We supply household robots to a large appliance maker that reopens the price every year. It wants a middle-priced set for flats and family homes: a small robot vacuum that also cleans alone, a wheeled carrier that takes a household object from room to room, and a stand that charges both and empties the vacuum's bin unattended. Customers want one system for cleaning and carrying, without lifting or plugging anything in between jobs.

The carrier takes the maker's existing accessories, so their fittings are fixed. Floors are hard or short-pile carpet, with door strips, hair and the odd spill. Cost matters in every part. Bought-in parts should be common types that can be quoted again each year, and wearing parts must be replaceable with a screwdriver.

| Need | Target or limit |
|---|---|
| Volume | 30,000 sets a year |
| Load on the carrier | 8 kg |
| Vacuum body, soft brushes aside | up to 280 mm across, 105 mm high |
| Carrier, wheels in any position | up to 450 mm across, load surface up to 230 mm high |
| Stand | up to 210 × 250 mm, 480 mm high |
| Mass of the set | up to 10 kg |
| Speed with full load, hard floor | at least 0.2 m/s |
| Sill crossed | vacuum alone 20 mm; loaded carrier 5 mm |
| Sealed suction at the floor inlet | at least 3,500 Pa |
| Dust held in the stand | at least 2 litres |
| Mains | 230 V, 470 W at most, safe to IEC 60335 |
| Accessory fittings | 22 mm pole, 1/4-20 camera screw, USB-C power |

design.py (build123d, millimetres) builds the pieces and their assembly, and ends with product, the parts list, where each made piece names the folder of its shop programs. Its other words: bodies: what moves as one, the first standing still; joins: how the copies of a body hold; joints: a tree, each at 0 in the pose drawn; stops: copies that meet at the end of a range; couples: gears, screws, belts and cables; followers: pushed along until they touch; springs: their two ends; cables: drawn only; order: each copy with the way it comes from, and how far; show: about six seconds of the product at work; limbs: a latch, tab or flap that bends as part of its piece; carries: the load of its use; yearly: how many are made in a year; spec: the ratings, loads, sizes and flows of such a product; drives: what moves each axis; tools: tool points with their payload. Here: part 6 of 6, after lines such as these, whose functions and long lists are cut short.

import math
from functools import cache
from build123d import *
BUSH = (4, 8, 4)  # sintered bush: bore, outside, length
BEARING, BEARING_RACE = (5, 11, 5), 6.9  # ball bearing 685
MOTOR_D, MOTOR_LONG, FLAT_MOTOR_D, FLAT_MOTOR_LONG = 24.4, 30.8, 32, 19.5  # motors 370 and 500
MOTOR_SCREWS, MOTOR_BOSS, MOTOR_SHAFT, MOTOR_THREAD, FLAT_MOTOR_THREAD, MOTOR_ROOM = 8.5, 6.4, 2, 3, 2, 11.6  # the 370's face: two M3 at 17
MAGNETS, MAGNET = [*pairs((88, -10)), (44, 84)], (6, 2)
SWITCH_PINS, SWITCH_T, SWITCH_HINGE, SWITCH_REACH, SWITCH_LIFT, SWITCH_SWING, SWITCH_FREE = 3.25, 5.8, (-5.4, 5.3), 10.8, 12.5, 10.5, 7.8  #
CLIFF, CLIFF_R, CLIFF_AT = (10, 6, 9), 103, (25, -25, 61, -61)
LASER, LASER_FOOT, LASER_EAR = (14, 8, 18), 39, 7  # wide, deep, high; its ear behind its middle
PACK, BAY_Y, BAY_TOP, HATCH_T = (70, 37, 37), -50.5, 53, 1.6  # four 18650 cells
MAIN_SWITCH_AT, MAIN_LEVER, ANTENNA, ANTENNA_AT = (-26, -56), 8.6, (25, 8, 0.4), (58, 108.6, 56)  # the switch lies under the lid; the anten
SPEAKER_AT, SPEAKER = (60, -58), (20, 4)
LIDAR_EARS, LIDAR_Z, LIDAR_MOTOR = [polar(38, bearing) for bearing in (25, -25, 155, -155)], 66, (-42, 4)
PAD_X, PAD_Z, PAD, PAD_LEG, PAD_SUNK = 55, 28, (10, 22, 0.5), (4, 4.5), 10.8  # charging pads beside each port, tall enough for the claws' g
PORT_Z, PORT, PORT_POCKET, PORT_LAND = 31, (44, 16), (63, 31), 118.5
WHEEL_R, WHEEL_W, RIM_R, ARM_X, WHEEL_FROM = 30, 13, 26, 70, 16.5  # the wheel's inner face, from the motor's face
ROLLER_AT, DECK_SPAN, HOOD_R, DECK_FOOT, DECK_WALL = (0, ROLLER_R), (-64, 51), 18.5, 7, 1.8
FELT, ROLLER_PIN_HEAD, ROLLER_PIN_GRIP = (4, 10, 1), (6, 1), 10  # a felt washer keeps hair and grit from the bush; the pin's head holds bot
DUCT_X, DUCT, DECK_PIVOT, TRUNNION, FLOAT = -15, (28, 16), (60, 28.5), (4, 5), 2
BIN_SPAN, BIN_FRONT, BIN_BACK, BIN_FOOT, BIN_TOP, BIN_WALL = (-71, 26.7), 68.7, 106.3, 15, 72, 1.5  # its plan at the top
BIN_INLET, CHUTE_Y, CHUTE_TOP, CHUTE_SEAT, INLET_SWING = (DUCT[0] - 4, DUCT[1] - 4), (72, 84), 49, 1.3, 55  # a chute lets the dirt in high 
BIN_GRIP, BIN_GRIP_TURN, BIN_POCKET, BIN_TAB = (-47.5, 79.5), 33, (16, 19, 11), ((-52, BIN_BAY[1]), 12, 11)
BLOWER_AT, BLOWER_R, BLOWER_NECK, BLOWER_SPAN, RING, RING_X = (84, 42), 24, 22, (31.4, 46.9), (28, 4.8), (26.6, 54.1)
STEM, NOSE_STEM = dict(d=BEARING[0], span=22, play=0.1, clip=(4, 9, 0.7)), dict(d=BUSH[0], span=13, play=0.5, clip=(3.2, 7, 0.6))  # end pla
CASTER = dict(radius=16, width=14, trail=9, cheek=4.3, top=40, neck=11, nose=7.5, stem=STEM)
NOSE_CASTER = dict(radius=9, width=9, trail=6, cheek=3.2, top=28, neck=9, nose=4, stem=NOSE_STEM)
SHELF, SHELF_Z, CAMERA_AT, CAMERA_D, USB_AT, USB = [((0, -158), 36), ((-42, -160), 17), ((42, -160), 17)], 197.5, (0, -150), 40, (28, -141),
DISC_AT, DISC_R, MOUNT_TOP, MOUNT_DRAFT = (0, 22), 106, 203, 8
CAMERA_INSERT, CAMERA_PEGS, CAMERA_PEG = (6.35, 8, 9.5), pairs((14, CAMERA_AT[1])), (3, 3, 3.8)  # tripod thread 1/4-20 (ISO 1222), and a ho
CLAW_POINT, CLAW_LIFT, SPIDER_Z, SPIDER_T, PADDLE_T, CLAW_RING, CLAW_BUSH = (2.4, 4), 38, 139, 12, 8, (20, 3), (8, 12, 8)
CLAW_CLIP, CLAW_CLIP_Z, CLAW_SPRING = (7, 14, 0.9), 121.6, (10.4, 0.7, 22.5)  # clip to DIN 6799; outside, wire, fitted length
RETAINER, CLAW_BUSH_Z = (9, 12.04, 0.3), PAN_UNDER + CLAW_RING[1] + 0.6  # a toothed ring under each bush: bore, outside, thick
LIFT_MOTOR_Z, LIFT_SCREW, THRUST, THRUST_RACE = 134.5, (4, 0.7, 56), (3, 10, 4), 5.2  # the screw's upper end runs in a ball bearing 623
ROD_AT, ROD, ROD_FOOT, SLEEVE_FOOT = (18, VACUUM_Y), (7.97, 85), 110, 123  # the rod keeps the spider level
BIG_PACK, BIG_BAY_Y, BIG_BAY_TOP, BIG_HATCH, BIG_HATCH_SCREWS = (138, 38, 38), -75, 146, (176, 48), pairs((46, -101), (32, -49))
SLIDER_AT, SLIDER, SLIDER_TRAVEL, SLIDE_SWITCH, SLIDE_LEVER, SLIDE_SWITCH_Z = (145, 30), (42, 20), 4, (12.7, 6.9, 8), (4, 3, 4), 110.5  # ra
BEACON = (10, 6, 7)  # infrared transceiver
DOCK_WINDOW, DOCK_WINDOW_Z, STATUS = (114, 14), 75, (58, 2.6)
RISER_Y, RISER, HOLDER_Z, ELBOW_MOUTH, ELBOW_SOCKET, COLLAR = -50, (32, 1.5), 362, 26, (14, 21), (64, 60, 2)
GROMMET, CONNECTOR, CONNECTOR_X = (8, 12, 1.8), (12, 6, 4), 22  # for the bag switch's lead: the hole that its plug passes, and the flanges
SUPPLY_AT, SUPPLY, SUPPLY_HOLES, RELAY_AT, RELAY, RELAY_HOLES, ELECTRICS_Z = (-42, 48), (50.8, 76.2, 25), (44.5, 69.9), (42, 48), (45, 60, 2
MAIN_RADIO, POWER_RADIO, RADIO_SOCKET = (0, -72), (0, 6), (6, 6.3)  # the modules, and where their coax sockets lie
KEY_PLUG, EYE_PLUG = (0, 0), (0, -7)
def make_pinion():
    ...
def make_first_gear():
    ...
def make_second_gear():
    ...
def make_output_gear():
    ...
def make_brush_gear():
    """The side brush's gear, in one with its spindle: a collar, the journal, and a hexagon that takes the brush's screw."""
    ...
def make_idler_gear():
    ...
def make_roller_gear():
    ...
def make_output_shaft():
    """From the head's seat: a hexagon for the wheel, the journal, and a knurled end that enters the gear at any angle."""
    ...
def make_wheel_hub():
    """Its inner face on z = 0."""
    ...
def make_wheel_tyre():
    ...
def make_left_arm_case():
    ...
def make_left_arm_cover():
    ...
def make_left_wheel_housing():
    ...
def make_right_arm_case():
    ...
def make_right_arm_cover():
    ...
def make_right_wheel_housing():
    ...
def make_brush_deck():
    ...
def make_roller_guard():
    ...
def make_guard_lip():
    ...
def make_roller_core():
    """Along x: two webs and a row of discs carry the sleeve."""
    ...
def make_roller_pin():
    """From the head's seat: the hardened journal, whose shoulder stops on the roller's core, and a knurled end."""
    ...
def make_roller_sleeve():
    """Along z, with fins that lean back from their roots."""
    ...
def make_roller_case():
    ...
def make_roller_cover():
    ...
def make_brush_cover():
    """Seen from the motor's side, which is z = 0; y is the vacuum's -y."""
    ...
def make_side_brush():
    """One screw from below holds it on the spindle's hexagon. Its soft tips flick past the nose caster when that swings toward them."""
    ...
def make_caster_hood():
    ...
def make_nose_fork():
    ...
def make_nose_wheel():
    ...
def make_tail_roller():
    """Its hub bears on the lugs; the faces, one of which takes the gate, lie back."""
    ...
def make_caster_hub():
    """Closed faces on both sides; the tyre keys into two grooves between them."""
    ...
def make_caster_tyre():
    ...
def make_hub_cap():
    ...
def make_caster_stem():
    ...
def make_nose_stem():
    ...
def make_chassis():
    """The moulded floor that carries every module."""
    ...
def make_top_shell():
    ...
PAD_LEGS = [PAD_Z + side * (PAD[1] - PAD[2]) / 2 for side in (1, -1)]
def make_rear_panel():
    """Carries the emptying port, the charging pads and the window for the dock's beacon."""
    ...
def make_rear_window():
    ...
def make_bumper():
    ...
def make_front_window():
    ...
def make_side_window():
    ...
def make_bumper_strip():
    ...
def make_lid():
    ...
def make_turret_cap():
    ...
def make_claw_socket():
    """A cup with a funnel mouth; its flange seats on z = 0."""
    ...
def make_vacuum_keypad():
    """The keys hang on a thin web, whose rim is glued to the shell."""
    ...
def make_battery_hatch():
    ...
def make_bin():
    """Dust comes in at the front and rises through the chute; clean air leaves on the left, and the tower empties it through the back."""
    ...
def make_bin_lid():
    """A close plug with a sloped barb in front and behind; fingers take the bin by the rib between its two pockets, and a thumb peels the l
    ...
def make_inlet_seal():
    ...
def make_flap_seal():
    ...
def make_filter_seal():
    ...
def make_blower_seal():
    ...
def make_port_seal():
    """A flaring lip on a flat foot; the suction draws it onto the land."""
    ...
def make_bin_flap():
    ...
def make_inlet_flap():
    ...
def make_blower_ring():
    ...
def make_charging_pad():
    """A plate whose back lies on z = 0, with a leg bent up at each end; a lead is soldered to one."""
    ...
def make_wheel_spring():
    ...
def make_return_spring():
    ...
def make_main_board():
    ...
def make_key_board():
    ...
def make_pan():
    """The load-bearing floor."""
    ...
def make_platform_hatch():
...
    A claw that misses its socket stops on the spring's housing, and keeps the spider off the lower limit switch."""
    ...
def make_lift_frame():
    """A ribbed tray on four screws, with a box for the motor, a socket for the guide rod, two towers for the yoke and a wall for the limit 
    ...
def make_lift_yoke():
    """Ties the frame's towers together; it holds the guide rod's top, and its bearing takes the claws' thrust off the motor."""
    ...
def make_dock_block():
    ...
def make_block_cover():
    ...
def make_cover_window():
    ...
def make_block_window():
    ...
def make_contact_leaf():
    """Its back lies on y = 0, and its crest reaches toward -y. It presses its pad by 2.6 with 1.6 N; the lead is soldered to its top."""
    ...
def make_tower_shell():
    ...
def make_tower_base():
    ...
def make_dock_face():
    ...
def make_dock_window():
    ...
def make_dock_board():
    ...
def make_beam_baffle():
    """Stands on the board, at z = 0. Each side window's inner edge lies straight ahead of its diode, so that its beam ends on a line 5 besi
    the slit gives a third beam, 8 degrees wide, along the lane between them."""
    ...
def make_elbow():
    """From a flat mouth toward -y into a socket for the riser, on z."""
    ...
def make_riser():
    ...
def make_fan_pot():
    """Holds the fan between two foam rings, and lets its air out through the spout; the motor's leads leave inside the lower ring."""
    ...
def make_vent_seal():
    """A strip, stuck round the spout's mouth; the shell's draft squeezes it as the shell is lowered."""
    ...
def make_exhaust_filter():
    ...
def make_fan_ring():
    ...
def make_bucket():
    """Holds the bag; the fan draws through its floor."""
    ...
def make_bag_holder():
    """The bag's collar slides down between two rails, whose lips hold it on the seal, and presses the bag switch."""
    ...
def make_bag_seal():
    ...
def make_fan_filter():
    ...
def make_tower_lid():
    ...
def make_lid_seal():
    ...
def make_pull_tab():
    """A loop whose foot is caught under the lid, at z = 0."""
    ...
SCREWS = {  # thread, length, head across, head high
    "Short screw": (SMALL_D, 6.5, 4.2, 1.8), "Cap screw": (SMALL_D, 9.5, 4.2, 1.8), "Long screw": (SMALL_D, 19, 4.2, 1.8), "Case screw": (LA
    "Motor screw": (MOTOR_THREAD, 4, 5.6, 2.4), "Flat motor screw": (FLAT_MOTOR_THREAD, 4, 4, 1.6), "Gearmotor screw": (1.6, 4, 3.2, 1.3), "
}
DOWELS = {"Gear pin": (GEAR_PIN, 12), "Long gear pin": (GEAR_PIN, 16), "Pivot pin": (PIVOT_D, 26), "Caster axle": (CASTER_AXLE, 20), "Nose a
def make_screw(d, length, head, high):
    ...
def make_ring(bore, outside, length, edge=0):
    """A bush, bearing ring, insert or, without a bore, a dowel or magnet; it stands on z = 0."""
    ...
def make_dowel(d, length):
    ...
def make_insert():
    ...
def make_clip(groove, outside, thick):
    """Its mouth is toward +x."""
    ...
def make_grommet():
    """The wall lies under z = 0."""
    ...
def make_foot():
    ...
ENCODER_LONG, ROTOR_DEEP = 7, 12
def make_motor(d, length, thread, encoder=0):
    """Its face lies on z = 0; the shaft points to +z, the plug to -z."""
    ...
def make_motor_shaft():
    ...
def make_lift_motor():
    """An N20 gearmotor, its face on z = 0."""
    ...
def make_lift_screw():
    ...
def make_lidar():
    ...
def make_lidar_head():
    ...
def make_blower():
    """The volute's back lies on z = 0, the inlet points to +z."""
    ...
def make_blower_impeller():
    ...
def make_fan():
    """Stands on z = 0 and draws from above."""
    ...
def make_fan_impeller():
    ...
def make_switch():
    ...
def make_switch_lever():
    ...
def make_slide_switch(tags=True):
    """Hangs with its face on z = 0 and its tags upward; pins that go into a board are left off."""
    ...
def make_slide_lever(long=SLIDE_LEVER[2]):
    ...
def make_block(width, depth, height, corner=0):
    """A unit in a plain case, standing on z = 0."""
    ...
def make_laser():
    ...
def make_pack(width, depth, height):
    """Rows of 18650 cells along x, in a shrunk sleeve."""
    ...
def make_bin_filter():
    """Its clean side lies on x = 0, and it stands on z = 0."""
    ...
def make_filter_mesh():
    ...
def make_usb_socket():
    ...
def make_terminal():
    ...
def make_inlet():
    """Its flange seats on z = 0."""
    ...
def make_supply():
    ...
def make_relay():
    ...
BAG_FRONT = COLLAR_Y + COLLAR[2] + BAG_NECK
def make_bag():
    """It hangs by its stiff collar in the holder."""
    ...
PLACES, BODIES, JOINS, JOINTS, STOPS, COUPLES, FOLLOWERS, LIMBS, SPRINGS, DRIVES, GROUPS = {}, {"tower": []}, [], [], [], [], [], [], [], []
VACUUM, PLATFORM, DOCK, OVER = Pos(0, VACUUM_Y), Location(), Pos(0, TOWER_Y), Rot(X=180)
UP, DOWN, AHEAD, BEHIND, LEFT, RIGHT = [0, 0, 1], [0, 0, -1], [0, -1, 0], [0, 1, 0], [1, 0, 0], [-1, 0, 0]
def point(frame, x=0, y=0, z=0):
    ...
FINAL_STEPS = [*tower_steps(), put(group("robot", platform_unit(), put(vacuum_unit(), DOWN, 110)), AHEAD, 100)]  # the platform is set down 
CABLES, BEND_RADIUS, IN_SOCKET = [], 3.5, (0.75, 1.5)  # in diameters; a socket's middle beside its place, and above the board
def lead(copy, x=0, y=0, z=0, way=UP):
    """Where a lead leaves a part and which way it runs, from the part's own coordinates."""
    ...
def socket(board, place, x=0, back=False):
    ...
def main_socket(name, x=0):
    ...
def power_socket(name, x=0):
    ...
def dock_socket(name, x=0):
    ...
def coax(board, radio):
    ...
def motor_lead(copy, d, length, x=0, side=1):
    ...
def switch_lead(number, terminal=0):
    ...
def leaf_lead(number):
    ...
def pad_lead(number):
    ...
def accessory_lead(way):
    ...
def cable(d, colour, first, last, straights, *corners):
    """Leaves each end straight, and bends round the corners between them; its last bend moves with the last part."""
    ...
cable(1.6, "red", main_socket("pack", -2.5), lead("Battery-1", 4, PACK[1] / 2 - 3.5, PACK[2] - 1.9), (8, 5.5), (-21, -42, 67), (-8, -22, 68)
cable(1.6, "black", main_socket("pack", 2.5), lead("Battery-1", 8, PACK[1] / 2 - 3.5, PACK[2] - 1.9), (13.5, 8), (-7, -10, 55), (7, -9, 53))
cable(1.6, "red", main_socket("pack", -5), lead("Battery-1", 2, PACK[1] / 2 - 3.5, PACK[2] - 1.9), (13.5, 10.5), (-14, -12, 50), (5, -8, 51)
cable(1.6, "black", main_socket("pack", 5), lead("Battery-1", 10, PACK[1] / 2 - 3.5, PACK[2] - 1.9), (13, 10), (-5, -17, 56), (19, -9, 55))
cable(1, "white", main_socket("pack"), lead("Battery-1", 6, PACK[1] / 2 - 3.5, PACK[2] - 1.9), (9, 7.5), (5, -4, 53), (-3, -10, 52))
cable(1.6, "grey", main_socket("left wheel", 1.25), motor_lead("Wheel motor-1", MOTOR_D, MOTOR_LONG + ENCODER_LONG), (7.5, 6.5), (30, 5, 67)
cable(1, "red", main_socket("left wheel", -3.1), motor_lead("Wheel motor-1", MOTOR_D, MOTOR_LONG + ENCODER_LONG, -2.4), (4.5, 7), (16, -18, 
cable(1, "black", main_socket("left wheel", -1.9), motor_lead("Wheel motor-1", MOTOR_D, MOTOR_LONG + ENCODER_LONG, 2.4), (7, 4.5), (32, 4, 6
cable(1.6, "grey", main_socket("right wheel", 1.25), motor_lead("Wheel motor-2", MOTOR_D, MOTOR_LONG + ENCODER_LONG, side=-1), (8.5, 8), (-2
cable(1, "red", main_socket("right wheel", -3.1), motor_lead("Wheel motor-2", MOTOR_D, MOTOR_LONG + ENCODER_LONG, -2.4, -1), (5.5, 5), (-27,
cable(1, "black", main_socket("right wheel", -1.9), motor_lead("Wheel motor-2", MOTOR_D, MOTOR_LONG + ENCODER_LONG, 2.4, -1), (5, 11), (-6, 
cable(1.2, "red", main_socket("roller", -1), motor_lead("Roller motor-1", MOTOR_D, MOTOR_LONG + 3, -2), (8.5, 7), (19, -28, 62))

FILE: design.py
cable(1.2, "black", main_socket("roller", 1), motor_lead("Roller motor-1", MOTOR_D, MOTOR_LONG + 3, 2), (10, 6), (16, -32, 63))
cable(1, "red", main_socket("side brush", -0.7), motor_lead("Brush motor-1", FLAT_MOTOR_D, FLAT_MOTOR_LONG + 3, -2), (4.5, 4.5))
cable(1, "black", main_socket("side brush", 0.7), motor_lead("Brush motor-1", FLAT_MOTOR_D, FLAT_MOTOR_LONG + 3, 2), (4, 4.5))
cable(1.3, "red", main_socket("blower", -3.75), lead("Blower-1", -2.5, 0, BLOWER_SPAN[1] - RING_X[1] - RING[1], DOWN), (5.5, 7.5), (61, -28, 64), (66, 16, 68), (66, 60, 62))
cable(1.3, "black", main_socket("blower", -1.25), lead("Blower-1", 0, 0, BLOWER_SPAN[1] - RING_X[1] - RING[1], DOWN), (5.5, 5), (70, -15, 68), (64, 43, 60))
cable(1.2, "white", main_socket("blower", 2.5), lead("Blower-1", 2.5, 0, BLOWER_SPAN[1] - RING_X[1] - RING[1], DOWN), (8.5, 5), (63, 27, 68))
cable(1.4, "white", main_socket("lidar", 1.25), lead("Lidar-1", 0, -20, LIDAR_Z - 6, DOWN), (11.5, 12), (-26, 14, 49))
cable(1, "red", main_socket("lidar", -1.8), lead("Lidar-1", -1.8, -20, LIDAR_Z - 6, DOWN), (4.5, 25.5), (-28, 0, 55))
cable(1, "black", main_socket("lidar", -0.6), lead("Lidar-1", 1.8, -20, LIDAR_Z - 6, DOWN), (5, 11.5), (-16, 12, 53))
cable(1, "white", main_socket("keys"), lead("Key board-2", 0, 2.5, -1.6, BEHIND), (4.5, 1.5), (7, -5, 56), (-23, -23, 62))
cable(1, "white", main_socket("left laser"), lead("Laser sensor-1", z=LASER[2]), (4.5, 3.5))
cable(1, "white", main_socket("right laser"), lead("Laser sensor-2", z=LASER[2]), (4.5, 3.5))
cable(1, "white", main_socket("side laser"), lead("Laser sensor-3", z=LASER[2]), (4, 5.5))
cable(1, "grey", main_socket("front left cliff"), lead("Cliff sensor-1", z=CLIFF[2]), (4, 1), (49, -84, 62))
cable(1, "grey", main_socket("front right cliff"), lead("Cliff sensor-2", z=CLIFF[2]), (3, 1), (-36, -86, 63), (-34, -90, 58))
cable(1, "grey", main_socket("left cliff"), lead("Cliff sensor-3", z=CLIFF[2]), (4.5, 39))
cable(1, "grey", main_socket("right cliff"), lead("Cliff sensor-4", z=CLIFF[2]), (7, 17))
cable(1, "yellow", main_socket("left bumper"), switch_lead(6), (5.5, 5.5), (25, -91, 60))
cable(1, "yellow", main_socket("right bumper"), switch_lead(7), (5, 5.5), (-27, -91, 60))
cable(1, "yellow", main_socket("left drop"), switch_lead(8, -1), (3, 2.5), (97, -28, 68), (110, 16, 57), (105, 29, 53))
cable(1, "yellow", main_socket("right drop"), switch_lead(9, -1), (4, 2.5), (-104, 3, 64), (-106, 29, 53))
cable(1, "red", main_socket("speaker", -0.6), lead("Speaker-1", -2, SPEAKER[0] / 3, SPEAKER[1]), (5.5, 2), (75, -68, 57))
cable(1, "black", main_socket("speaker", 0.6), lead("Speaker-1", 2, SPEAKER[0] / 3, SPEAKER[1]), (7.5, 2), (52, -79, 59))
cable(1, "grey", main_socket("beacon"), lead("Beacon-5", BEACON[0] / 2, 0, BEACON[2] / 2, LEFT), (8, 1.5), (64, 46, 64), (54, 74, 66), (43, 105, 67))
cable(1.1, "black", coax("Main board-1", MAIN_RADIO), lead("Antenna-2", ANTENNA[0] / 2 - 4, 0, ANTENNA[2]), (12, 2), (79, -54, 63))
cable(1.3, "red", main_socket("pads", -0.7), pad_lead(4), (8, 10), (-27, 16, 58), (-52, 44, 64), (-73, 61, 60), (-73, 93, 54))
cable(1.3, "black", main_socket("pads", 0.7), pad_lead(3), (5.5, 12), (62, 55, 65), (62, 101, 58))
# in the platform
cable(1.8, "red", power_socket("pack", -2), lead("Platform battery-1", -32, BIG_PACK[1] / 2 - 4, BIG_PACK[2] - 1.5), (6.5, 1.5), (-85, -1, 166), (-38, -58, 168))
cable(1.8, "black", power_socket("pack", 2), lead("Platform battery-1", -28, BIG_PACK[1] / 2 - 4, BIG_PACK[2] - 1.5), (10.5, 16.5), (-81, -40, 106), (-66, -33, 139))
cable(1, "white", power_socket("pack"), lead("Platform battery-1", -30, BIG_PACK[1] / 2 - 4, BIG_PACK[2] - 1.5), (7, 7.5), (-49, 4, 130))
cable(1.8, "red", power_socket("switch", -1), lead("Slide switch-1", 0, 0, SLIDE_SWITCH[2] + 3.2), (7, 5.5), (2, -63, 151), (31, -93, 150))
cable(1.8, "red", power_socket("switch", 1), lead("Slide switch-1", 4.7, 0, SLIDE_SWITCH[2] + 3.2), (6.5, 4.5), (17, -68, 153), (41, -101, 148))
cable(1, "white", power_socket("left eye"), socket("Eye board-1", EYE_PLUG, back=True), (3, 1.5), (-2, -56, 153))
cable(1, "white", power_socket("right eye"), socket("Eye board-2", EYE_PLUG, back=True), (2.5, 1), (-72, -43, 148))
cable(1, "yellow", power_socket("left bumper"), switch_lead(2), (2.5, 1.5), (-16, -43, 148), (16, -95, 148))
cable(1, "yellow", power_socket("right bumper"), switch_lead(3), (3.5, 1), (-85, -59, 133))
cable(1, "grey", power_socket("left floor"), lead("Floor sensor-1", z=CLIFF[2]), (4, 1.5), (-31, 0, 124), (15, -38, 134), (35, -48, 152), (67, -62, 153))
cable(1, "grey", power_socket("right floor"), lead("Floor sensor-2", z=CLIFF[2]), (4, 2.5))
cable(1, "white", power_socket("keys"), lead("Key board-1", 0, 2.5, -1.6, BEHIND), (4, 7.5), (-32, -2, 127), (-15, -33, 134), (-11, -52, 156), (112, -62, 158), (140, -40, 150), (140, -75, 160), (91, -101, 173))
cable(1.8, "black", power_socket("usb"), lead("USB socket-1", z=-USB[2], way=DOWN), (8, 18), (-38, -2, 130), (-20, -36, 135), (-20, -56, 156), (-70, -100, 158), (-50, -130, 160), (0, -115, 160))
cable(1, "red", power_socket("lift", -0.7), lead("Lift motor-1", -4.7, 0, -25, RIGHT), (5, 5), (-24, 37, 121), (-23, 36, 110), (-10, 28, 110))
cable(1, "black", power_socket("lift", 0.7), lead("Lift motor-1", 4.5, 0.7, -25, BEHIND), (5, 20), (-23, 40, 121), (-21, 39, 110))
cable(1, "yellow", power_socket("lower limit"), switch_lead(4), (3.5, 3.5))
cable(1, "yellow", power_socket("upper limit"), lead("Microswitch-5", 0, -4, SWITCH_T / 2 + 0.6), (5, 28), (-21, 36, 160))
cable(1.8, "red", power_socket("accessory", -5), accessory_lead(0), (22, 7), (-50, 104, 140), (-98, 96, 148), (-92, 48, 156), (-20, 44, 162), (-20, 45, 188))
cable(1.8, "black", power_socket("accessory", -2.5), accessory_lead(1), (22, 12), (-47, 106, 143), (-100, 98, 150), (-94, 45, 158), (-21, 41, 163), (-20, 43, 195))
cable(1.8, "white", power_socket("accessory", 2.5), accessory_lead(3), (22, 15), (-44, 108, 146), (-102, 100, 152), (-96, 42, 160), (-22, 39, 164), (-21, 41, 195))
cable(1.3, "red", power_socket("leaves", -0.7), leaf_lead(4), (6, 6), (-68, 151, 113), (-68, 151, 98), (-74, 150, 80), (-73, 147, 68))
cable(1.3, "black", power_socket("leaves", 0.7), leaf_lead(3), (10, 6), (65, 150, 109), (74, 150, 80), (73, 147, 68))
cable(1.6, "red", power_socket("pads", -1.2), lead("Charging pad-2", 0, PAD_LEGS[0] - PAD_Z, PAD_LEG[1]), (8.5, 5), (-66, 147, 113), (-72, 155, 79), (-62, 156, 63))
cable(1.6, "black", power_socket("pads", 1.2), lead("Charging pad-1", 0, PAD_LEGS[0] - PAD_Z, PAD_LEG[1]), (7, 3.5), (-68, 148, 111), (-72, 160, 75), (47, 158, 33))
cable(1, "grey", power_socket("left beacon"), lead("Beacon-1", z=BEACON[2]), (4, 9), (-10, 82, 122), (24, 86, 124), (116, 103, 121), (125, 108, 116))
cable(1, "grey", power_socket("right beacon"), lead("Beacon-2", z=BEACON[2]), (4, 9), (-116, 103, 121), (-125, 108, 116))
cable(1, "grey", power_socket("rear beacon"), lead("Beacon-3", -BEACON[0] / 2, 0, BEACON[2] / 2, RIGHT), (4.5, 26.5), (-65, 147, 110), (-73, 167, 75))
cable(1, "grey", power_socket("front beacon"), lead("Beacon-4", z=BEACON[2]), (4.5, 4), (-63, 151, 112), (-74, 143, 73))
cable(1.1, "black", coax("Power board-1", POWER_RADIO), lead("Antenna-1", ANTENNA[0] / 2 - 4, 0, ANTENNA[2]), (6.5, 11.5))
# in the tower
cable(2.2, "brown", lead("Mains inlet-1", -7, 4.5, -32, DOWN), lead("Relay-1", 12.7, 23, RELAY[2]), (10.5, 41))
cable(2.2, "brown", lead("Mains inlet-1", -7, 1.5, -32, DOWN), lead("Power supply-1", 12, 33, 11), (36.5, 26))
cable(2.2, "blue", lead("Mains inlet-1", 7, 1.5, -32, DOWN), lead("Power supply-1", 6, 33, 11), (27.5, 40.5))
cable(2.2, "blue", lead("Mains inlet-1", 7, 4.5, -32, DOWN), lead("Fan-1", -8, 0, -4, DOWN), (10, 1.5), (-1, 287, 36))
cable(2.2, "brown", lead("Relay-1", -12.7, 23, RELAY[2]), lead("Fan-1", 8, 0, -4, DOWN), (6.5, 3.5))
cable(1.6, "red", dock_socket("supply", -1.2), lead("Power supply-1", -11, -33, 11), (8.5, 4.5), (-35, 286, 48))
cable(1.6, "black", dock_socket("supply", 1.2), lead("Power supply-1", -7, -33, 11), (8.5, 3), (-39, 291, 39))
cable(1.2, "red", dock_socket("relay", -0.7), lead("Relay-1", 12.7, -23, RELAY[2]), (6, 4.5), (7, 262, 44))
cable(1.2, "black", dock_socket("relay", 0.7), lead("Relay-1", -12.7, -23, RELAY[2]), (2, 4))
cable(1, "red", dock_socket("light", -0.7), lead("Status light-1", -2, 2, 1.6, BEHIND), (4, 29), (-16, 211, 102))
cable(1, "black", dock_socket("light", 0.7), lead("Status light-1", 2, 2, 1.6, BEHIND), (6.5, 32.5))
cable(1.6, "red", dock_socket("leaves", -1.2), leaf_lead(2), (9, 8), (22, 219, 50), (14, 207, 52), (-46, 205, 53))
cable(1.6, "black", dock_socket("leaves", 1.2), leaf_lead(1), (9, 14.5))
cable(
    1, "yellow", dock_socket("bag"), lead("Lead connector-1", -CONNECTOR[0] / 2, 0, CONNECTOR[2] / 2, RIGHT), (4.5, 5), (-14, 206, 121), (27, 208, 160), (27, 232, 200),
    (27, 232, 320), (27, 204, 330), (30, 198, 255), (33, 244, 260), (33, 256, 290))
cable(1, "yellow", lead("Lead connector-1", CONNECTOR[0] / 2, 0, CONNECTOR[2] / 2, LEFT), switch_lead(1), (4, 6), (12, 256, 309))

WHITE, GREY, MID_GREY, DARK, BLACK, NATURAL = "#f1f1ef plastic", "#b3b5b7 plastic", "#7b7c82 rubber", "#62666b plastic", "#17181a plastic", "#e9e6dc plastic"


def made(material, finish, *names, **more):
    return {name: {"folder": name.lower().replace(" ", "_"), "material": material, "finish": finish, **more} for name in names}


def unit(bought, material, finish, grams, **more):
    return {"bought": bought, "material": material, "finish": finish, "grams": grams, **more}


def tapped(d, pitch, x, deep):
    return [{"male": False, "d": d, "pitch": pitch, "from": [side * x, 0, 0], "to": [side * x, 0, -deep]} for side in (1, -1)]


def motor_unit(name, bought, grams, thread=(MOTOR_THREAD, 0.5)):
    return {name: unit(bought, "steel", "zinc steel", grams, threads=tapped(*thread, MOTOR_SCREWS, 3.4)), f"{name} shaft": unit(bought, "steel", "steel", 0.5)}


LIFT_MOTOR, LIDAR = "N20 gear motor 12 V 500 rpm with M4 threaded shaft and 3 mm end journal", "360 degree time-of-flight lidar module 5 V 2 W with motor"
BLOWER, FAN = "brushless blower motor 14.4 V 30 W 4000 Pa with driver", "vacuum fan motor 230 V 400 W with thermal fuse, double insulated"
MICROSWITCH, POWER_SWITCH = "lever microswitch 12.8 x 6.5, 30 V 0.5 A, with leads", "slide switch 30 V 6 A with detent, serrated lever and solder tags"
CASSETTE = "pleated filter cassette E11, 29 x 52 x 18, 200 cm2, with washable nylon pre-filter mesh"
MAIN_SWITCH = "slide switch 30 V 6 A with detent, long lever and board pins"

PIECES = {
    **made("ABS", WHITE, "Top shell", "Rear panel", "Bumper", "Lid", "Turret cap", "Front band", "Band strip", "Rear band", "Deck", "Mount", "Camera cap", "Tower lid"),
    **made("ABS V0", WHITE, "Tower shell", "Tower base"),
    **made("ABS", "#d5d5da plastic", "Bumper strip", "Chassis", "Battery hatch", "Hub cap"),
    **made("PA6-GF30", "#d5d5da plastic", "Caster hood"),
    **made("acetal (POM)", "#d5d5da plastic", "Caster hub"),
    **made("PC-ABS", GREY, "Pan", "Leg", "Left support", "Right support"),
    **made("ABS V0", GREY, "Bucket"),
    **made("ABS V0", DARK, "Dock face"),
    **made("ABS", GREY, "Platform hatch", "Dock block", "Block cover", "Elbow", "Bag holder"),
    **made("ABS", DARK, "Slider", "Brush deck", "Roller guard", "Roller core", "Wheel hub", "Left wheel housing", "Right wheel housing"),
    **made("ABS", "#8b8d94 plastic", "Latch"),
    **made("PA6-GF30 V0", BLACK, "Fan pot"),
    **made("ABS", BLACK, "Left arm case", "Left arm cover", "Right arm case", "Right arm cover", "Nose fork"),
    **made("ABS V0", BLACK, "Brush cover", "Beam baffle"),
    **made("PC", BLACK, "Front window", "Side window", "Rear window", "Support window", "Block window", "Cover window", "Dock window"),
    **made("PC", "clear", "Bin", "Bin lid"),
    **made("PC", "#ffffff plastic", "Light ring"),
    **made("acetal (POM)", NATURAL, "First gear", "Output gear", "Brush gear", "Roller gear"),
    **made("acetal (POM)", BLACK, "Nose wheel", "Tail roller"),
    **made("PA6", NATURAL, "Pinion", "Second gear", "Idler gear"),
    **made("PA6", BLACK, "Roller case", "Roller cover"),
    **made("PA6-GF30", BLACK, "Spider", "Lift frame", "Lift yoke"),
    **made("TPU", "black rubber", "Wheel tyre"),
    **made("TPU", MID_GREY, "Caster tyre"),
    **made("TPU", "#c9c9c7 rubber", "Side brush"),
    **made("TPE", "#ececea rubber", "Pull tab", "Vacuum keypad", "Insert cap"),
    **made("TPE", MID_GREY, "Control keypad"),
    **made("silicone", MID_GREY, "Roller sleeve", "Blower ring"),
    **made("TPE", "#b9babc rubber", "Port seal"),
    **made("rubber EPDM", "black rubber", "Guard lip", "Bin flap", "Inlet flap"),
    **made("foam", "#b9babc rubber", "Inlet seal", "Bag seal", "Exhaust filter", "Flap seal", "Filter seal", "Blower seal", "Lid seal", "Mount seal", "Fan ring", "Fan filter"),
    **made("PVC", GREY, "Riser"),
    **made("cold-heading steel C10C", "nickel", "Output shaft", "Caster stem", "Nose stem", "Claw"),
    **made("case-hardening steel 16MnCr5", "steel", "Roller pin"),
    **made("brass C260", "nickel", "Charging pad", "Claw socket"),
    **made("zinc", "chrome", "Pole sleeve"),
    **made("phosphor bronze", "nickel", "Contact leaf", flexible=True),
    **made("spring steel", "steel", "Wheel spring", "Return spring", "Claw spring"),
    **made("FR4", "green", "Main board", "Key board", "Power board", "Eye board", "Dock board"),
    **{name: {"bought": f"TAPPING {d}x{length}" if length > 4 else f"ISO7045 M{d}x{length}"} for name, (d, length, *_) in SCREWS.items()},
    **{name: {"bought": f"ISO2338 {d}x{length}"} for name, (d, length) in DOWELS.items() if name != "Nose axle"},
    "Nose axle": unit("steel axle pin 3 x 16, knurled at one end", "steel", "nickel", 0.9),
    "Bearing outer ring": {"bought": "BEARING 685"}, "Bearing inner ring": {"bought": "BEARING 685"}, "Caster clip": {"bought": "DIN6799 4"}, "Nose clip": {"bought": "DIN6799 3.2"}, "Claw clip": {"bought": "DIN6799 7"},
    "Lift bearing outer ring": {"bought": "BEARING 623"}, "Lift bearing inner ring": {"bought": "BEARING 623"}, "Guide rod": unit("hardened and ground steel shaft 8 x 85", "hardened shaft steel", "steel", 33),
    "Magnet": {"bought": "MAGNET 6x2"}, "Foot": {"bought": "FOOT 10x3"},
    "Insert": {"bought": "INSERT M4x8"},
    "Camera insert": unit(
        "knurled heat-set insert 1/4-20 x 9.5, for a hole of 8", "brass", "brass", 1.6, threads=[{"male": False, "d": CAMERA_INSERT[0], "pitch": 1.27, "from": [0, 0, CAMERA_INSERT[2]], "to": [0, 0, 0]}]),
    "Bush": unit("sintered bronze bush 4 x 8 x 4", "sintered bronze", "bronze", 1),
    "Felt washer": unit("oiled felt washer 4 x 10 x 1", "felt", "white", 0.03),
    "Claw bush": unit("sintered bronze bush 8 x 12 x 8", "sintered bronze", "bronze", 3.3),
    "Retaining ring": unit("push-in retaining ring with teeth, for a bore of 12", "spring steel", "blackened steel", 0.1),
    **motor_unit("Wheel motor", "DC motor 370, 12 V 5800 rpm 4 W, knurled shaft, with Hall encoder", 60),
    **motor_unit("Roller motor", "DC motor 370, 12 V 10300 rpm 7 W, knurled shaft", 55),
    **motor_unit("Brush motor", "flat DC motor 500, 12 V 3100 rpm 1.5 W, knurled shaft", 45, (FLAT_MOTOR_THREAD, 0.4)),
    "Lift motor": unit(LIFT_MOTOR, "steel", "zinc steel", 10, threads=tapped(1.6, 0.35, 4.5, 3)),
    "Lift screw": unit(LIFT_MOTOR, "steel", "steel", 5, threads=[{"male": True, "d": LIFT_SCREW[0], "pitch": LIFT_SCREW[1], "from": [0, 0, 1], "to": [0, 0, LIFT_SCREW[2]]}]),
    "Lidar": unit(LIDAR, "ABS", BLACK, 105), "Lidar head": unit(LIDAR, "ABS", BLACK, 45),
    "Blower": unit(BLOWER, "PA6-GF30", BLACK, 95), "Blower impeller": unit(BLOWER, "PA6-GF30", BLACK, 5),
    "Fan": unit(FAN, "steel", "zinc steel", 1050), "Fan impeller": unit(FAN, "aluminium", "aluminium", 25),
    "Microswitch": unit(MICROSWITCH, "pbt", BLACK, 0.5), "Microswitch lever": unit(MICROSWITCH, "stainless steel 301", "stainless steel", 0.1),
    "Slide switch": unit(POWER_SWITCH, "zinc steel", "zinc steel", 1.5), "Slide switch lever": unit(POWER_SWITCH, "pom", BLACK, 0.3),
    "Main switch": unit(MAIN_SWITCH, "zinc steel", "zinc steel", 1.5), "Main switch lever": unit(MAIN_SWITCH, "pom", BLACK, 0.4),
    "Battery": unit("lithium-ion pack 4S1P 18650, 14.4 V 3500 mAh, with protection board, thermistor and socket", "lithium-ion cells", "blue plastic", 215),
    "Platform battery": unit("lithium-ion pack 4S2P 18650, 14.4 V 7000 mAh, with protection board, thermistor and socket", "lithium-ion cells", "blue plastic", 420),
    "Laser sensor": unit("time-of-flight distance sensor module 3.3 V", "ABS", BLACK, 4),
    "Cliff sensor": unit("infrared reflex sensor module 3.3 V", "ABS", BLACK, 1.5),
    "Floor sensor": unit("time-of-flight distance switch module 3.3 V, 0.3 m", "ABS", BLACK, 1.5),
    "Antenna": unit("self-adhesive flex antenna 2.4 GHz, 25 x 8, with 1.1 mm coax and U.FL plug", "polyimide", BLACK, 0.12),
    "Beacon": unit("infrared transceiver module 3.3 V", "PC", BLACK, 1),

    "Speaker": unit("speaker 20 x 4, 8 ohm 1 W", "steel", BLACK, 3),
    "Bin filter": unit(CASSETTE, "filter paper", "white", 8), "Filter mesh": unit(CASSETTE, "PA6", NATURAL, 0.8),
    "USB socket": unit("USB-C socket, upright, with leads and 56k pull-ups on CC1 and CC2, 5 V 1 A", "stainless steel 304", "stainless steel", 1),
    "Accessory socket": unit("5-way blade socket, pitch 6, 10 A, with two ears", "PA6", BLACK, 6),
    "Status light": unit("LED light bar 58 x 2.6, white, 5 V 0.3 W", "PC", "#ffffff plastic", 1.5),
    "Mains inlet": unit("IEC appliance inlet C18 (class II, two pins), 10 A, with fuse, snap-in, 2 mm panel", "pa6", BLACK, 17),
    "Power supply": unit("mains power supply module 230 V to 24 V 65 W, class II, 2 x 3 inch", "FR4", "green", 110),
    "Relay": unit("solid state relay 230 V 10 A with finger guard, 5 V control", "white plastic, potted", WHITE, 103),
    "Vent seal": unit("self-adhesive foam strip 3 x 4", "foam", "black rubber", 0.4),
    "Grommet": unit("slit rubber grommet for an 8 mm hole, 3 mm panel and a 1 mm lead", "rubber", "black rubber", 0.6),
    "Lead connector": unit("2-pin wire-to-wire connector, pitch 1.25, 50 V 1 A", "PA6", NATURAL, 0.3),
    "Dust bag": unit("fleece dust bag 2.5 litres with collar", "felt", "white", 25),
}

SWIVELS = [f"{side} {end} caster" for side in ("left", "right") for end in ("front", "rear")]


def rolled(towed, swept=0):
    turns, way = lambda way, radius: round(math.degrees(way / radius)), towed + swept
    return {
        "platform": towed, "vacuum": swept, "left wheel": turns(way, WHEEL_R), "right wheel": turns(way, WHEEL_R), "nose caster wheel": turns(way, NOSE_CASTER["radius"]), "lidar": 2 * way,
        **{f"{name} wheel": -turns(towed, CASTER["radius"]) for name in SWIVELS}, **{name: rate * swept for name, rate in (("roller", 4), ("side brush", 3), ("blower", 6))}}


if __name__ == "__main__":
    assembly = Compound(children=[
        *[place * make_top_shell() for place in PLACES["Top shell"]],  # Top shell
        *[place * make_rear_panel() for place in PLACES["Rear panel"]],  # Rear panel
        *[place * make_bumper() for place in PLACES["Bumper"]],  # Bumper
        *[place * make_lid() for place in PLACES["Lid"]],  # Lid
        *[place * make_turret_cap() for place in PLACES["Turret cap"]],  # Turret cap
        *[place * make_front_band() for place in PLACES["Front band"]],  # Front band
        *[place * make_band_strip() for place in PLACES["Band strip"]],  # Band strip
        *[place * make_rear_band() for place in PLACES["Rear band"]],  # Rear band
        *[place * make_deck() for place in PLACES["Deck"]],  # Deck
        *[place * make_mount() for place in PLACES["Mount"]],  # Mount
        *[place * make_camera_cap() for place in PLACES["Camera cap"]],  # Camera cap
        *[place * make_insert_cap() for place in PLACES["Insert cap"]],  # Insert cap
        *[place * make_tower_lid() for place in PLACES["Tower lid"]],  # Tower lid
        *[place * make_tower_shell() for place in PLACES["Tower shell"]],  # Tower shell
        *[place * make_tower_base() for place in PLACES["Tower base"]],  # Tower base
        *[place * make_bumper_strip() for place in PLACES["Bumper strip"]],  # Bumper strip
        *[place * make_chassis() for place in PLACES["Chassis"]],  # Chassis
        *[place * make_battery_hatch() for place in PLACES["Battery hatch"]],  # Battery hatch
        *[place * make_hub_cap() for place in PLACES["Hub cap"]],  # Hub cap
        *[place * make_caster_hood() for place in PLACES["Caster hood"]],  # Caster hood
        *[place * make_caster_hub() for place in PLACES["Caster hub"]],  # Caster hub
        *[place * make_pan() for place in PLACES["Pan"]],  # Pan
        *[place * make_leg() for place in PLACES["Leg"]],  # Leg
        *[place * make_left_support() for place in PLACES["Left support"]],  # Left support
        *[place * make_right_support() for place in PLACES["Right support"]],  # Right support
        *[place * make_platform_hatch() for place in PLACES["Platform hatch"]],  # Platform hatch
        *[place * make_dock_block() for place in PLACES["Dock block"]],  # Dock block
        *[place * make_block_cover() for place in PLACES["Block cover"]],  # Block cover
        *[place * make_bucket() for place in PLACES["Bucket"]],  # Bucket
        *[place * make_elbow() for place in PLACES["Elbow"]],  # Elbow
        *[place * make_bag_holder() for place in PLACES["Bag holder"]],  # Bag holder
        *[place * make_dock_face() for place in PLACES["Dock face"]],  # Dock face
        *[place * make_slider() for place in PLACES["Slider"]],  # Slider
        *[place * make_brush_deck() for place in PLACES["Brush deck"]],  # Brush deck
        *[place * make_roller_guard() for place in PLACES["Roller guard"]],  # Roller guard
        *[place * make_roller_core() for place in PLACES["Roller core"]],  # Roller core
        *[place * make_wheel_hub() for place in PLACES["Wheel hub"]],  # Wheel hub
        *[place * make_left_wheel_housing() for place in PLACES["Left wheel housing"]],  # Left wheel housing
        *[place * make_right_wheel_housing() for place in PLACES["Right wheel housing"]],  # Right wheel housing
        *[place * make_latch() for place in PLACES["Latch"]],  # Latch
        *[place * make_fan_pot() for place in PLACES["Fan pot"]],  # Fan pot
        *[place * make_left_arm_case() for place in PLACES["Left arm case"]],  # Left arm case
        *[place * make_left_arm_cover() for place in PLACES["Left arm cover"]],  # Left arm cover
        *[place * make_right_arm_case() for place in PLACES["Right arm case"]],  # Right arm case
        *[place * make_right_arm_cover() for place in PLACES["Right arm cover"]],  # Right arm cover
        *[place * make_brush_cover() for place in PLACES["Brush cover"]],  # Brush cover
        *[place * make_beam_baffle() for place in PLACES["Beam baffle"]],  # Beam baffle
        *[place * make_nose_fork() for place in PLACES["Nose fork"]],  # Nose fork
        *[place * make_lift_frame() for place in PLACES["Lift frame"]],  # Lift frame
        *[place * make_lift_yoke() for place in PLACES["Lift yoke"]],  # Lift yoke
        *[place * make_front_window() for place in PLACES["Front window"]],  # Front window
        *[place * make_side_window() for place in PLACES["Side window"]],  # Side window
        *[place * make_rear_window() for place in PLACES["Rear window"]],  # Rear window
        *[place * make_support_window() for place in PLACES["Support window"]],  # Support window
        *[place * make_block_window() for place in PLACES["Block window"]],  # Block window
        *[place * make_cover_window() for place in PLACES["Cover window"]],  # Cover window
        *[place * make_dock_window() for place in PLACES["Dock window"]],  # Dock window
        *[place * make_bin() for place in PLACES["Bin"]],  # Bin
        *[place * make_bin_lid() for place in PLACES["Bin lid"]],  # Bin lid
        *[place * make_light_ring() for place in PLACES["Light ring"]],  # Light ring
        *[place * make_first_gear() for place in PLACES["First gear"]],  # First gear
        *[place * make_output_gear() for place in PLACES["Output gear"]],  # Output gear
        *[place * make_brush_gear() for place in PLACES["Brush gear"]],  # Brush gear
        *[place * make_roller_gear() for place in PLACES["Roller gear"]],  # Roller gear
        *[place * make_nose_wheel() for place in PLACES["Nose wheel"]],  # Nose wheel
        *[place * make_tail_roller() for place in PLACES["Tail roller"]],  # Tail roller
        *[place * make_pinion() for place in PLACES["Pinion"]],  # Pinion
        *[place * make_second_gear() for place in PLACES["Second gear"]],  # Second gear
        *[place * make_idler_gear() for place in PLACES["Idler gear"]],  # Idler gear
        *[place * make_roller_case() for place in PLACES["Roller case"]],  # Roller case
        *[place * make_roller_cover() for place in PLACES["Roller cover"]],  # Roller cover
        *[place * make_spider() for place in PLACES["Spider"]],  # Spider
        *[place * make_wheel_tyre() for place in PLACES["Wheel tyre"]],  # Wheel tyre
        *[place * make_caster_tyre() for place in PLACES["Caster tyre"]],  # Caster tyre
        *[place * make_side_brush() for place in PLACES["Side brush"]],  # Side brush
        *[place * make_pull_tab() for place in PLACES["Pull tab"]],  # Pull tab
        *[place * make_vacuum_keypad() for place in PLACES["Vacuum keypad"]],  # Vacuum keypad
        *[place * make_control_keypad() for place in PLACES["Control keypad"]],  # Control keypad
        *[place * make_roller_sleeve() for place in PLACES["Roller sleeve"]],  # Roller sleeve
        *[place * make_blower_ring() for place in PLACES["Blower ring"]],  # Blower ring
        *[place * make_guard_lip() for place in PLACES["Guard lip"]],  # Guard lip
        *[place * make_bin_flap() for place in PLACES["Bin flap"]],  # Bin flap
        *[place * make_inlet_flap() for place in PLACES["Inlet flap"]],  # Inlet flap
        *[place * make_port_seal() for place in PLACES["Port seal"]],  # Port seal
        *[place * make_inlet_seal() for place in PLACES["Inlet seal"]],  # Inlet seal
        *[place * make_bag_seal() for place in PLACES["Bag seal"]],  # Bag seal
        *[place * make_flap_seal() for place in PLACES["Flap seal"]],  # Flap seal
        *[place * make_filter_seal() for place in PLACES["Filter seal"]],  # Filter seal
        *[place * make_blower_seal() for place in PLACES["Blower seal"]],  # Blower seal
        *[place * make_lid_seal() for place in PLACES["Lid seal"]],  # Lid seal
        *[place * make_mount_seal() for place in PLACES["Mount seal"]],  # Mount seal
        *[place * make_fan_ring() for place in PLACES["Fan ring"]],  # Fan ring
        *[place * make_fan_filter() for place in PLACES["Fan filter"]],  # Fan filter
        *[place * make_exhaust_filter() for place in PLACES["Exhaust filter"]],  # Exhaust filter
        *[place * make_riser() for place in PLACES["Riser"]],  # Riser
        *[place * make_output_shaft() for place in PLACES["Output shaft"]],  # Output shaft
        *[place * make_roller_pin() for place in PLACES["Roller pin"]],  # Roller pin
        *[place * make_caster_stem() for place in PLACES["Caster stem"]],  # Caster stem
        *[place * make_nose_stem() for place in PLACES["Nose stem"]],  # Nose stem
        *[place * make_claw() for place in PLACES["Claw"]],  # Claw
        *[place * make_charging_pad() for place in PLACES["Charging pad"]],  # Charging pad
        *[place * make_claw_socket() for place in PLACES["Claw socket"]],  # Claw socket
        *[place * make_pole_sleeve() for place in PLACES["Pole sleeve"]],  # Pole sleeve
        *[place * make_contact_leaf() for place in PLACES["Contact leaf"]],  # Contact leaf
        *[place * make_wheel_spring() for place in PLACES["Wheel spring"]],  # Wheel spring
        *[place * make_return_spring() for place in PLACES["Return spring"]],  # Return spring
        *[place * make_claw_spring() for place in PLACES["Claw spring"]],  # Claw spring
        *[place * make_main_board() for place in PLACES["Main board"]],  # Main board
        *[place * make_key_board() for place in PLACES["Key board"]],  # Key board
        *[place * make_power_board() for place in PLACES["Power board"]],  # Power board
        *[place * make_eye_board() for place in PLACES["Eye board"]],  # Eye board
        *[place * make_dock_board() for place in PLACES["Dock board"]],  # Dock board
        *[place * make_screw(*SCREWS["Short screw"]) for place in PLACES["Short screw"]],  # Short screw
        *[place * make_screw(*SCREWS["Cap screw"]) for place in PLACES["Cap screw"]],  # Cap screw
        *[place * make_screw(*SCREWS["Long screw"]) for place in PLACES["Long screw"]],  # Long screw
        *[place * make_screw(*SCREWS["Case screw"]) for place in PLACES["Case screw"]],  # Case screw
        *[place * make_screw(*SCREWS["Motor screw"]) for place in PLACES["Motor screw"]],  # Motor screw
        *[place * make_screw(*SCREWS["Flat motor screw"]) for place in PLACES["Flat motor screw"]],  # Flat motor screw
        *[place * make_screw(*SCREWS["Gearmotor screw"]) for place in PLACES["Gearmotor screw"]],  # Gearmotor screw
        *[place * make_screw(*SCREWS["Switch screw"]) for place in PLACES["Switch screw"]],  # Switch screw
        *[place * make_dowel(*DOWELS["Gear pin"]) for place in PLACES["Gear pin"]],  # Gear pin
        *[place * make_dowel(*DOWELS["Long gear pin"]) for place in PLACES["Long gear pin"]],  # Long gear pin
        *[place * make_dowel(*DOWELS["Pivot pin"]) for place in PLACES["Pivot pin"]],  # Pivot pin
        *[place * make_dowel(*DOWELS["Caster axle"]) for place in PLACES["Caster axle"]],  # Caster axle
        *[place * make_dowel(*DOWELS["Nose axle"]) for place in PLACES["Nose axle"]],  # Nose axle
        *[place * make_ring(BEARING_RACE + 0.1, *BEARING[1:], 0.15) for place in PLACES["Bearing outer ring"]],  # Bearing outer ring
        *[place * make_ring(BEARING[0], BEARING_RACE, BEARING[2]) for place in PLACES["Bearing inner ring"]],  # Bearing inner ring
        *[place * make_ring(THRUST_RACE + 0.1, *THRUST[1:], 0.3) for place in PLACES["Lift bearing outer ring"]],  # Lift bearing outer ring
        *[place * make_ring(THRUST[0], THRUST_RACE, THRUST[2]) for place in PLACES["Lift bearing inner ring"]],  # Lift bearing inner ring
        *[place * make_ring(0, *ROD, 0.5) for place in PLACES["Guide rod"]],  # Guide rod
        *[place * make_clip(*STEM["clip"]) for place in PLACES["Caster clip"]],  # Caster clip
        *[place * make_clip(*NOSE_STEM["clip"]) for place in PLACES["Nose clip"]],  # Nose clip
        *[place * make_clip(*CLAW_CLIP) for place in PLACES["Claw clip"]],  # Claw clip
        *[place * make_ring(0, *MAGNET) for place in PLACES["Magnet"]],  # Magnet
        *[place * make_foot() for place in PLACES["Foot"]],  # Foot
        *[place * make_insert() for place in PLACES["Insert"]],  # Insert
        *[place * make_ring(*CAMERA_INSERT) for place in PLACES["Camera insert"]],  # Camera insert
        *[place * make_ring(*BUSH, 0.2) for place in PLACES["Bush"]],  # Bush
        *[place * make_ring(*FELT) for place in PLACES["Felt washer"]],  # Felt washer
        *[place * make_ring(*CLAW_BUSH, 0.4) for place in PLACES["Claw bush"]],  # Claw bush
        *[place * make_ring(*RETAINER) for place in PLACES["Retaining ring"]],  # Retaining ring
        *[place * make_motor(MOTOR_D, MOTOR_LONG, MOTOR_THREAD, ENCODER_LONG) for place in PLACES["Wheel motor"]],  # Wheel motor
        *[place * make_motor_shaft() for place in PLACES["Wheel motor shaft"]],  # Wheel motor shaft
        *[place * make_motor(MOTOR_D, MOTOR_LONG, MOTOR_THREAD) for place in PLACES["Roller motor"]],  # Roller motor
        *[place * make_motor_shaft() for place in PLACES["Roller motor shaft"]],  # Roller motor shaft
        *[place * make_motor(FLAT_MOTOR_D, FLAT_MOTOR_LONG, FLAT_MOTOR_THREAD) for place in PLACES["Brush motor"]],  # Brush motor
        *[place * make_motor_shaft() for place in PLACES["Brush motor shaft"]],  # Brush motor shaft
        *[place * make_lift_motor() for place in PLACES["Lift motor"]],  # Lift motor
        *[place * make_lift_screw() for place in PLACES["Lift screw"]],  # Lift screw
        *[place * make_lidar() for place in PLACES["Lidar"]],  # Lidar
        *[place * make_lidar_head() for place in PLACES["Lidar head"]],  # Lidar head
        *[place * make_blower() for place in PLACES["Blower"]],  # Blower
        *[place * make_blower_impeller() for place in PLACES["Blower impeller"]],  # Blower impeller
        *[place * make_fan() for place in PLACES["Fan"]],  # Fan
        *[place * make_fan_impeller() for place in PLACES["Fan impeller"]],  # Fan impeller
        *[place * make_switch() for place in PLACES["Microswitch"]],  # Microswitch
        *[place * make_switch_lever() for place in PLACES["Microswitch lever"]],  # Microswitch lever
        *[place * make_slide_switch() for place in PLACES["Slide switch"]],  # Slide switch
        *[place * make_slide_lever() for place in PLACES["Slide switch lever"]],  # Slide switch lever
        *[place * make_slide_switch(tags=False) for place in PLACES["Main switch"]],  # Main switch
        *[place * make_slide_lever(MAIN_LEVER) for place in PLACES["Main switch lever"]],  # Main switch lever
        *[place * make_pack(*PACK) for place in PLACES["Battery"]],  # Battery
        *[place * make_pack(*BIG_PACK) for place in PLACES["Platform battery"]],  # Platform battery
        *[place * make_laser() for place in PLACES["Laser sensor"]],  # Laser sensor
        *[place * make_block(*CLIFF) for place in PLACES["Cliff sensor"]],  # Cliff sensor
        *[place * make_block(*CLIFF) for place in PLACES["Floor sensor"]],  # Floor sensor
        *[place * make_block(*BEACON, 0.5) for place in PLACES["Beacon"]],  # Beacon
        *[place * make_block(*ANTENNA) for place in PLACES["Antenna"]],  # Antenna
        *[place * make_ring(0, *SPEAKER) for place in PLACES["Speaker"]],  # Speaker
        *[place * make_bin_filter() for place in PLACES["Bin filter"]],  # Bin filter
        *[place * make_filter_mesh() for place in PLACES["Filter mesh"]],  # Filter mesh
        *[place * make_usb_socket() for place in PLACES["USB socket"]],  # USB socket
        *[place * make_terminal() for place in PLACES["Accessory socket"]],  # Accessory socket
        *[place * make_block(STATUS[0] - 0.1, 4, STATUS[1]) for place in PLACES["Status light"]],  # Status light
        *[place * make_inlet() for place in PLACES["Mains inlet"]],  # Mains inlet
        *[place * make_supply() for place in PLACES["Power supply"]],  # Power supply
        *[place * make_relay() for place in PLACES["Relay"]],  # Relay
        *[place * make_vent_seal() for place in PLACES["Vent seal"]],  # Vent seal
        *[place * make_grommet() for place in PLACES["Grommet"]],  # Grommet
        *[place * make_block(*CONNECTOR, 0.5) for place in PLACES["Lead connector"]],  # Lead connector
        *[place * make_bag() for place in PLACES["Dust bag"]],  # Dust bag
    ])

product = {
    "name": "Modular robot vacuum with carrier platform and emptying tower",
    "yearly": 30000,
    "pieces": PIECES, "bodies": BODIES, "joins": JOINS, "joints": JOINTS, "stops": STOPS, "couples": COUPLES, "followers": FOLLOWERS, "limbs": LIMBS, "springs": SPRINGS, "drives": DRIVES,
    "tools": [{"on": "Mount-1", "at": [*DISC_AT, MOUNT_TOP], "payload_kg": 8}],
    "carries": [{"on": ["Mount-1"], "newtons": 80}],

    # 230 V, 2 A: from the fused inlet to the supply module and, through the relay, to the fan motor; brown and blue leads. All leads in the mains room are sleeved, and tied at their terminals.
    # 24 V, 2.7 A: from the supply module to the dock board, which switches it to its contact leaves while a unit is docked and the fan is off, and gives 5 V to the status light and, through the bag switch, to the relay.
    # 24 V, 2.4 A: from the tower's leaves through the platform's pads and leaves to the vacuum's pads. Each unit's own charger watches its pack's thermistor, and fills it to 16.8 V with 2 A (platform) or 1 A (vacuum).
    # 14.4 V, 5 A in the platform: from its pack (red and black leads; white for its thermistor) through a fuse and the slide switch, which cuts all but the charger, to the accessory socket (2 A, switched and fused)
    #   and a DRV8870 (0.33 A) for the lift motor; stepped down to 5 V for the USB socket (limited to 1 A) and the eyes, and to 3.3 V for beacons, floor sensors, keys, bumper and limit switches.
    # 14.4 V, 5 A in the vacuum: from its pack (two red and two black leads, as a pin bears 3 A) through a fuse, the main switch and the stop latch's MOSFET to a DRV8870 for each wheel motor (1 A; red and black leads, grey for its encoder) and for the roller (1.8 A),
    #   a MOSFET for the side brush, and the blower's own driver; stepped down, ahead of the latch, to 5 V for lidar and speaker, and to 3.3 V for lasers, cliff sensors, beacon, keys, bumper and drop switches.
    #   The vacuum's stop key clears the latch without a processor. So does the loss of the 3.3 V that the platform holds on its leaves: by its stop key, or by an open contact.
    "cables": CABLES,
    "order": [*GROUPS, *FINAL_STEPS],
    "show": [
        {"move": {"fan": 1440}, "seconds": 0.4, "steady": True},
        {"light": True, "move": rolled(30) | {name: 90 if name.startswith("right") else -90 for name in SWIVELS}, "seconds": 0.6, "steady": True},
        {"move": rolled(240), "seconds": 1.4, "steady": True},
        {"move": {"claws": CLAW_LIFT}, "seconds": 1},
        {"move": rolled(240, 360), "seconds": 2.2, "steady": True},
    ],
    "spec": {
        "grams": 8800,
        "volts": 230, "watts": 470, "mates": [["Camera insert-1", "1/4-20"]],
        "flows": [
            {"of": "air", "bar": 0.04, "in": point(VACUUM, DUCT_X, HOOD_R + 4, DECK_PIVOT[1]), "out": point(VACUUM, *BIN_GRIP, CHUTE_TOP), "open": {"inlet flap": INLET_SWING}, "shut": {"inlet flap": 0}, "bore": 10},  # from the roller into the bin
            {"of": "air", "bar": 0.15, "in": point(VACUUM, 0, BIN_BACK + 6, PORT_Z), "out": point(DOCK, 0, BAG_FRONT + 20, HOLDER_Z), "bore": 12},  # from the bin's flap into the bag
        ],
    },
}
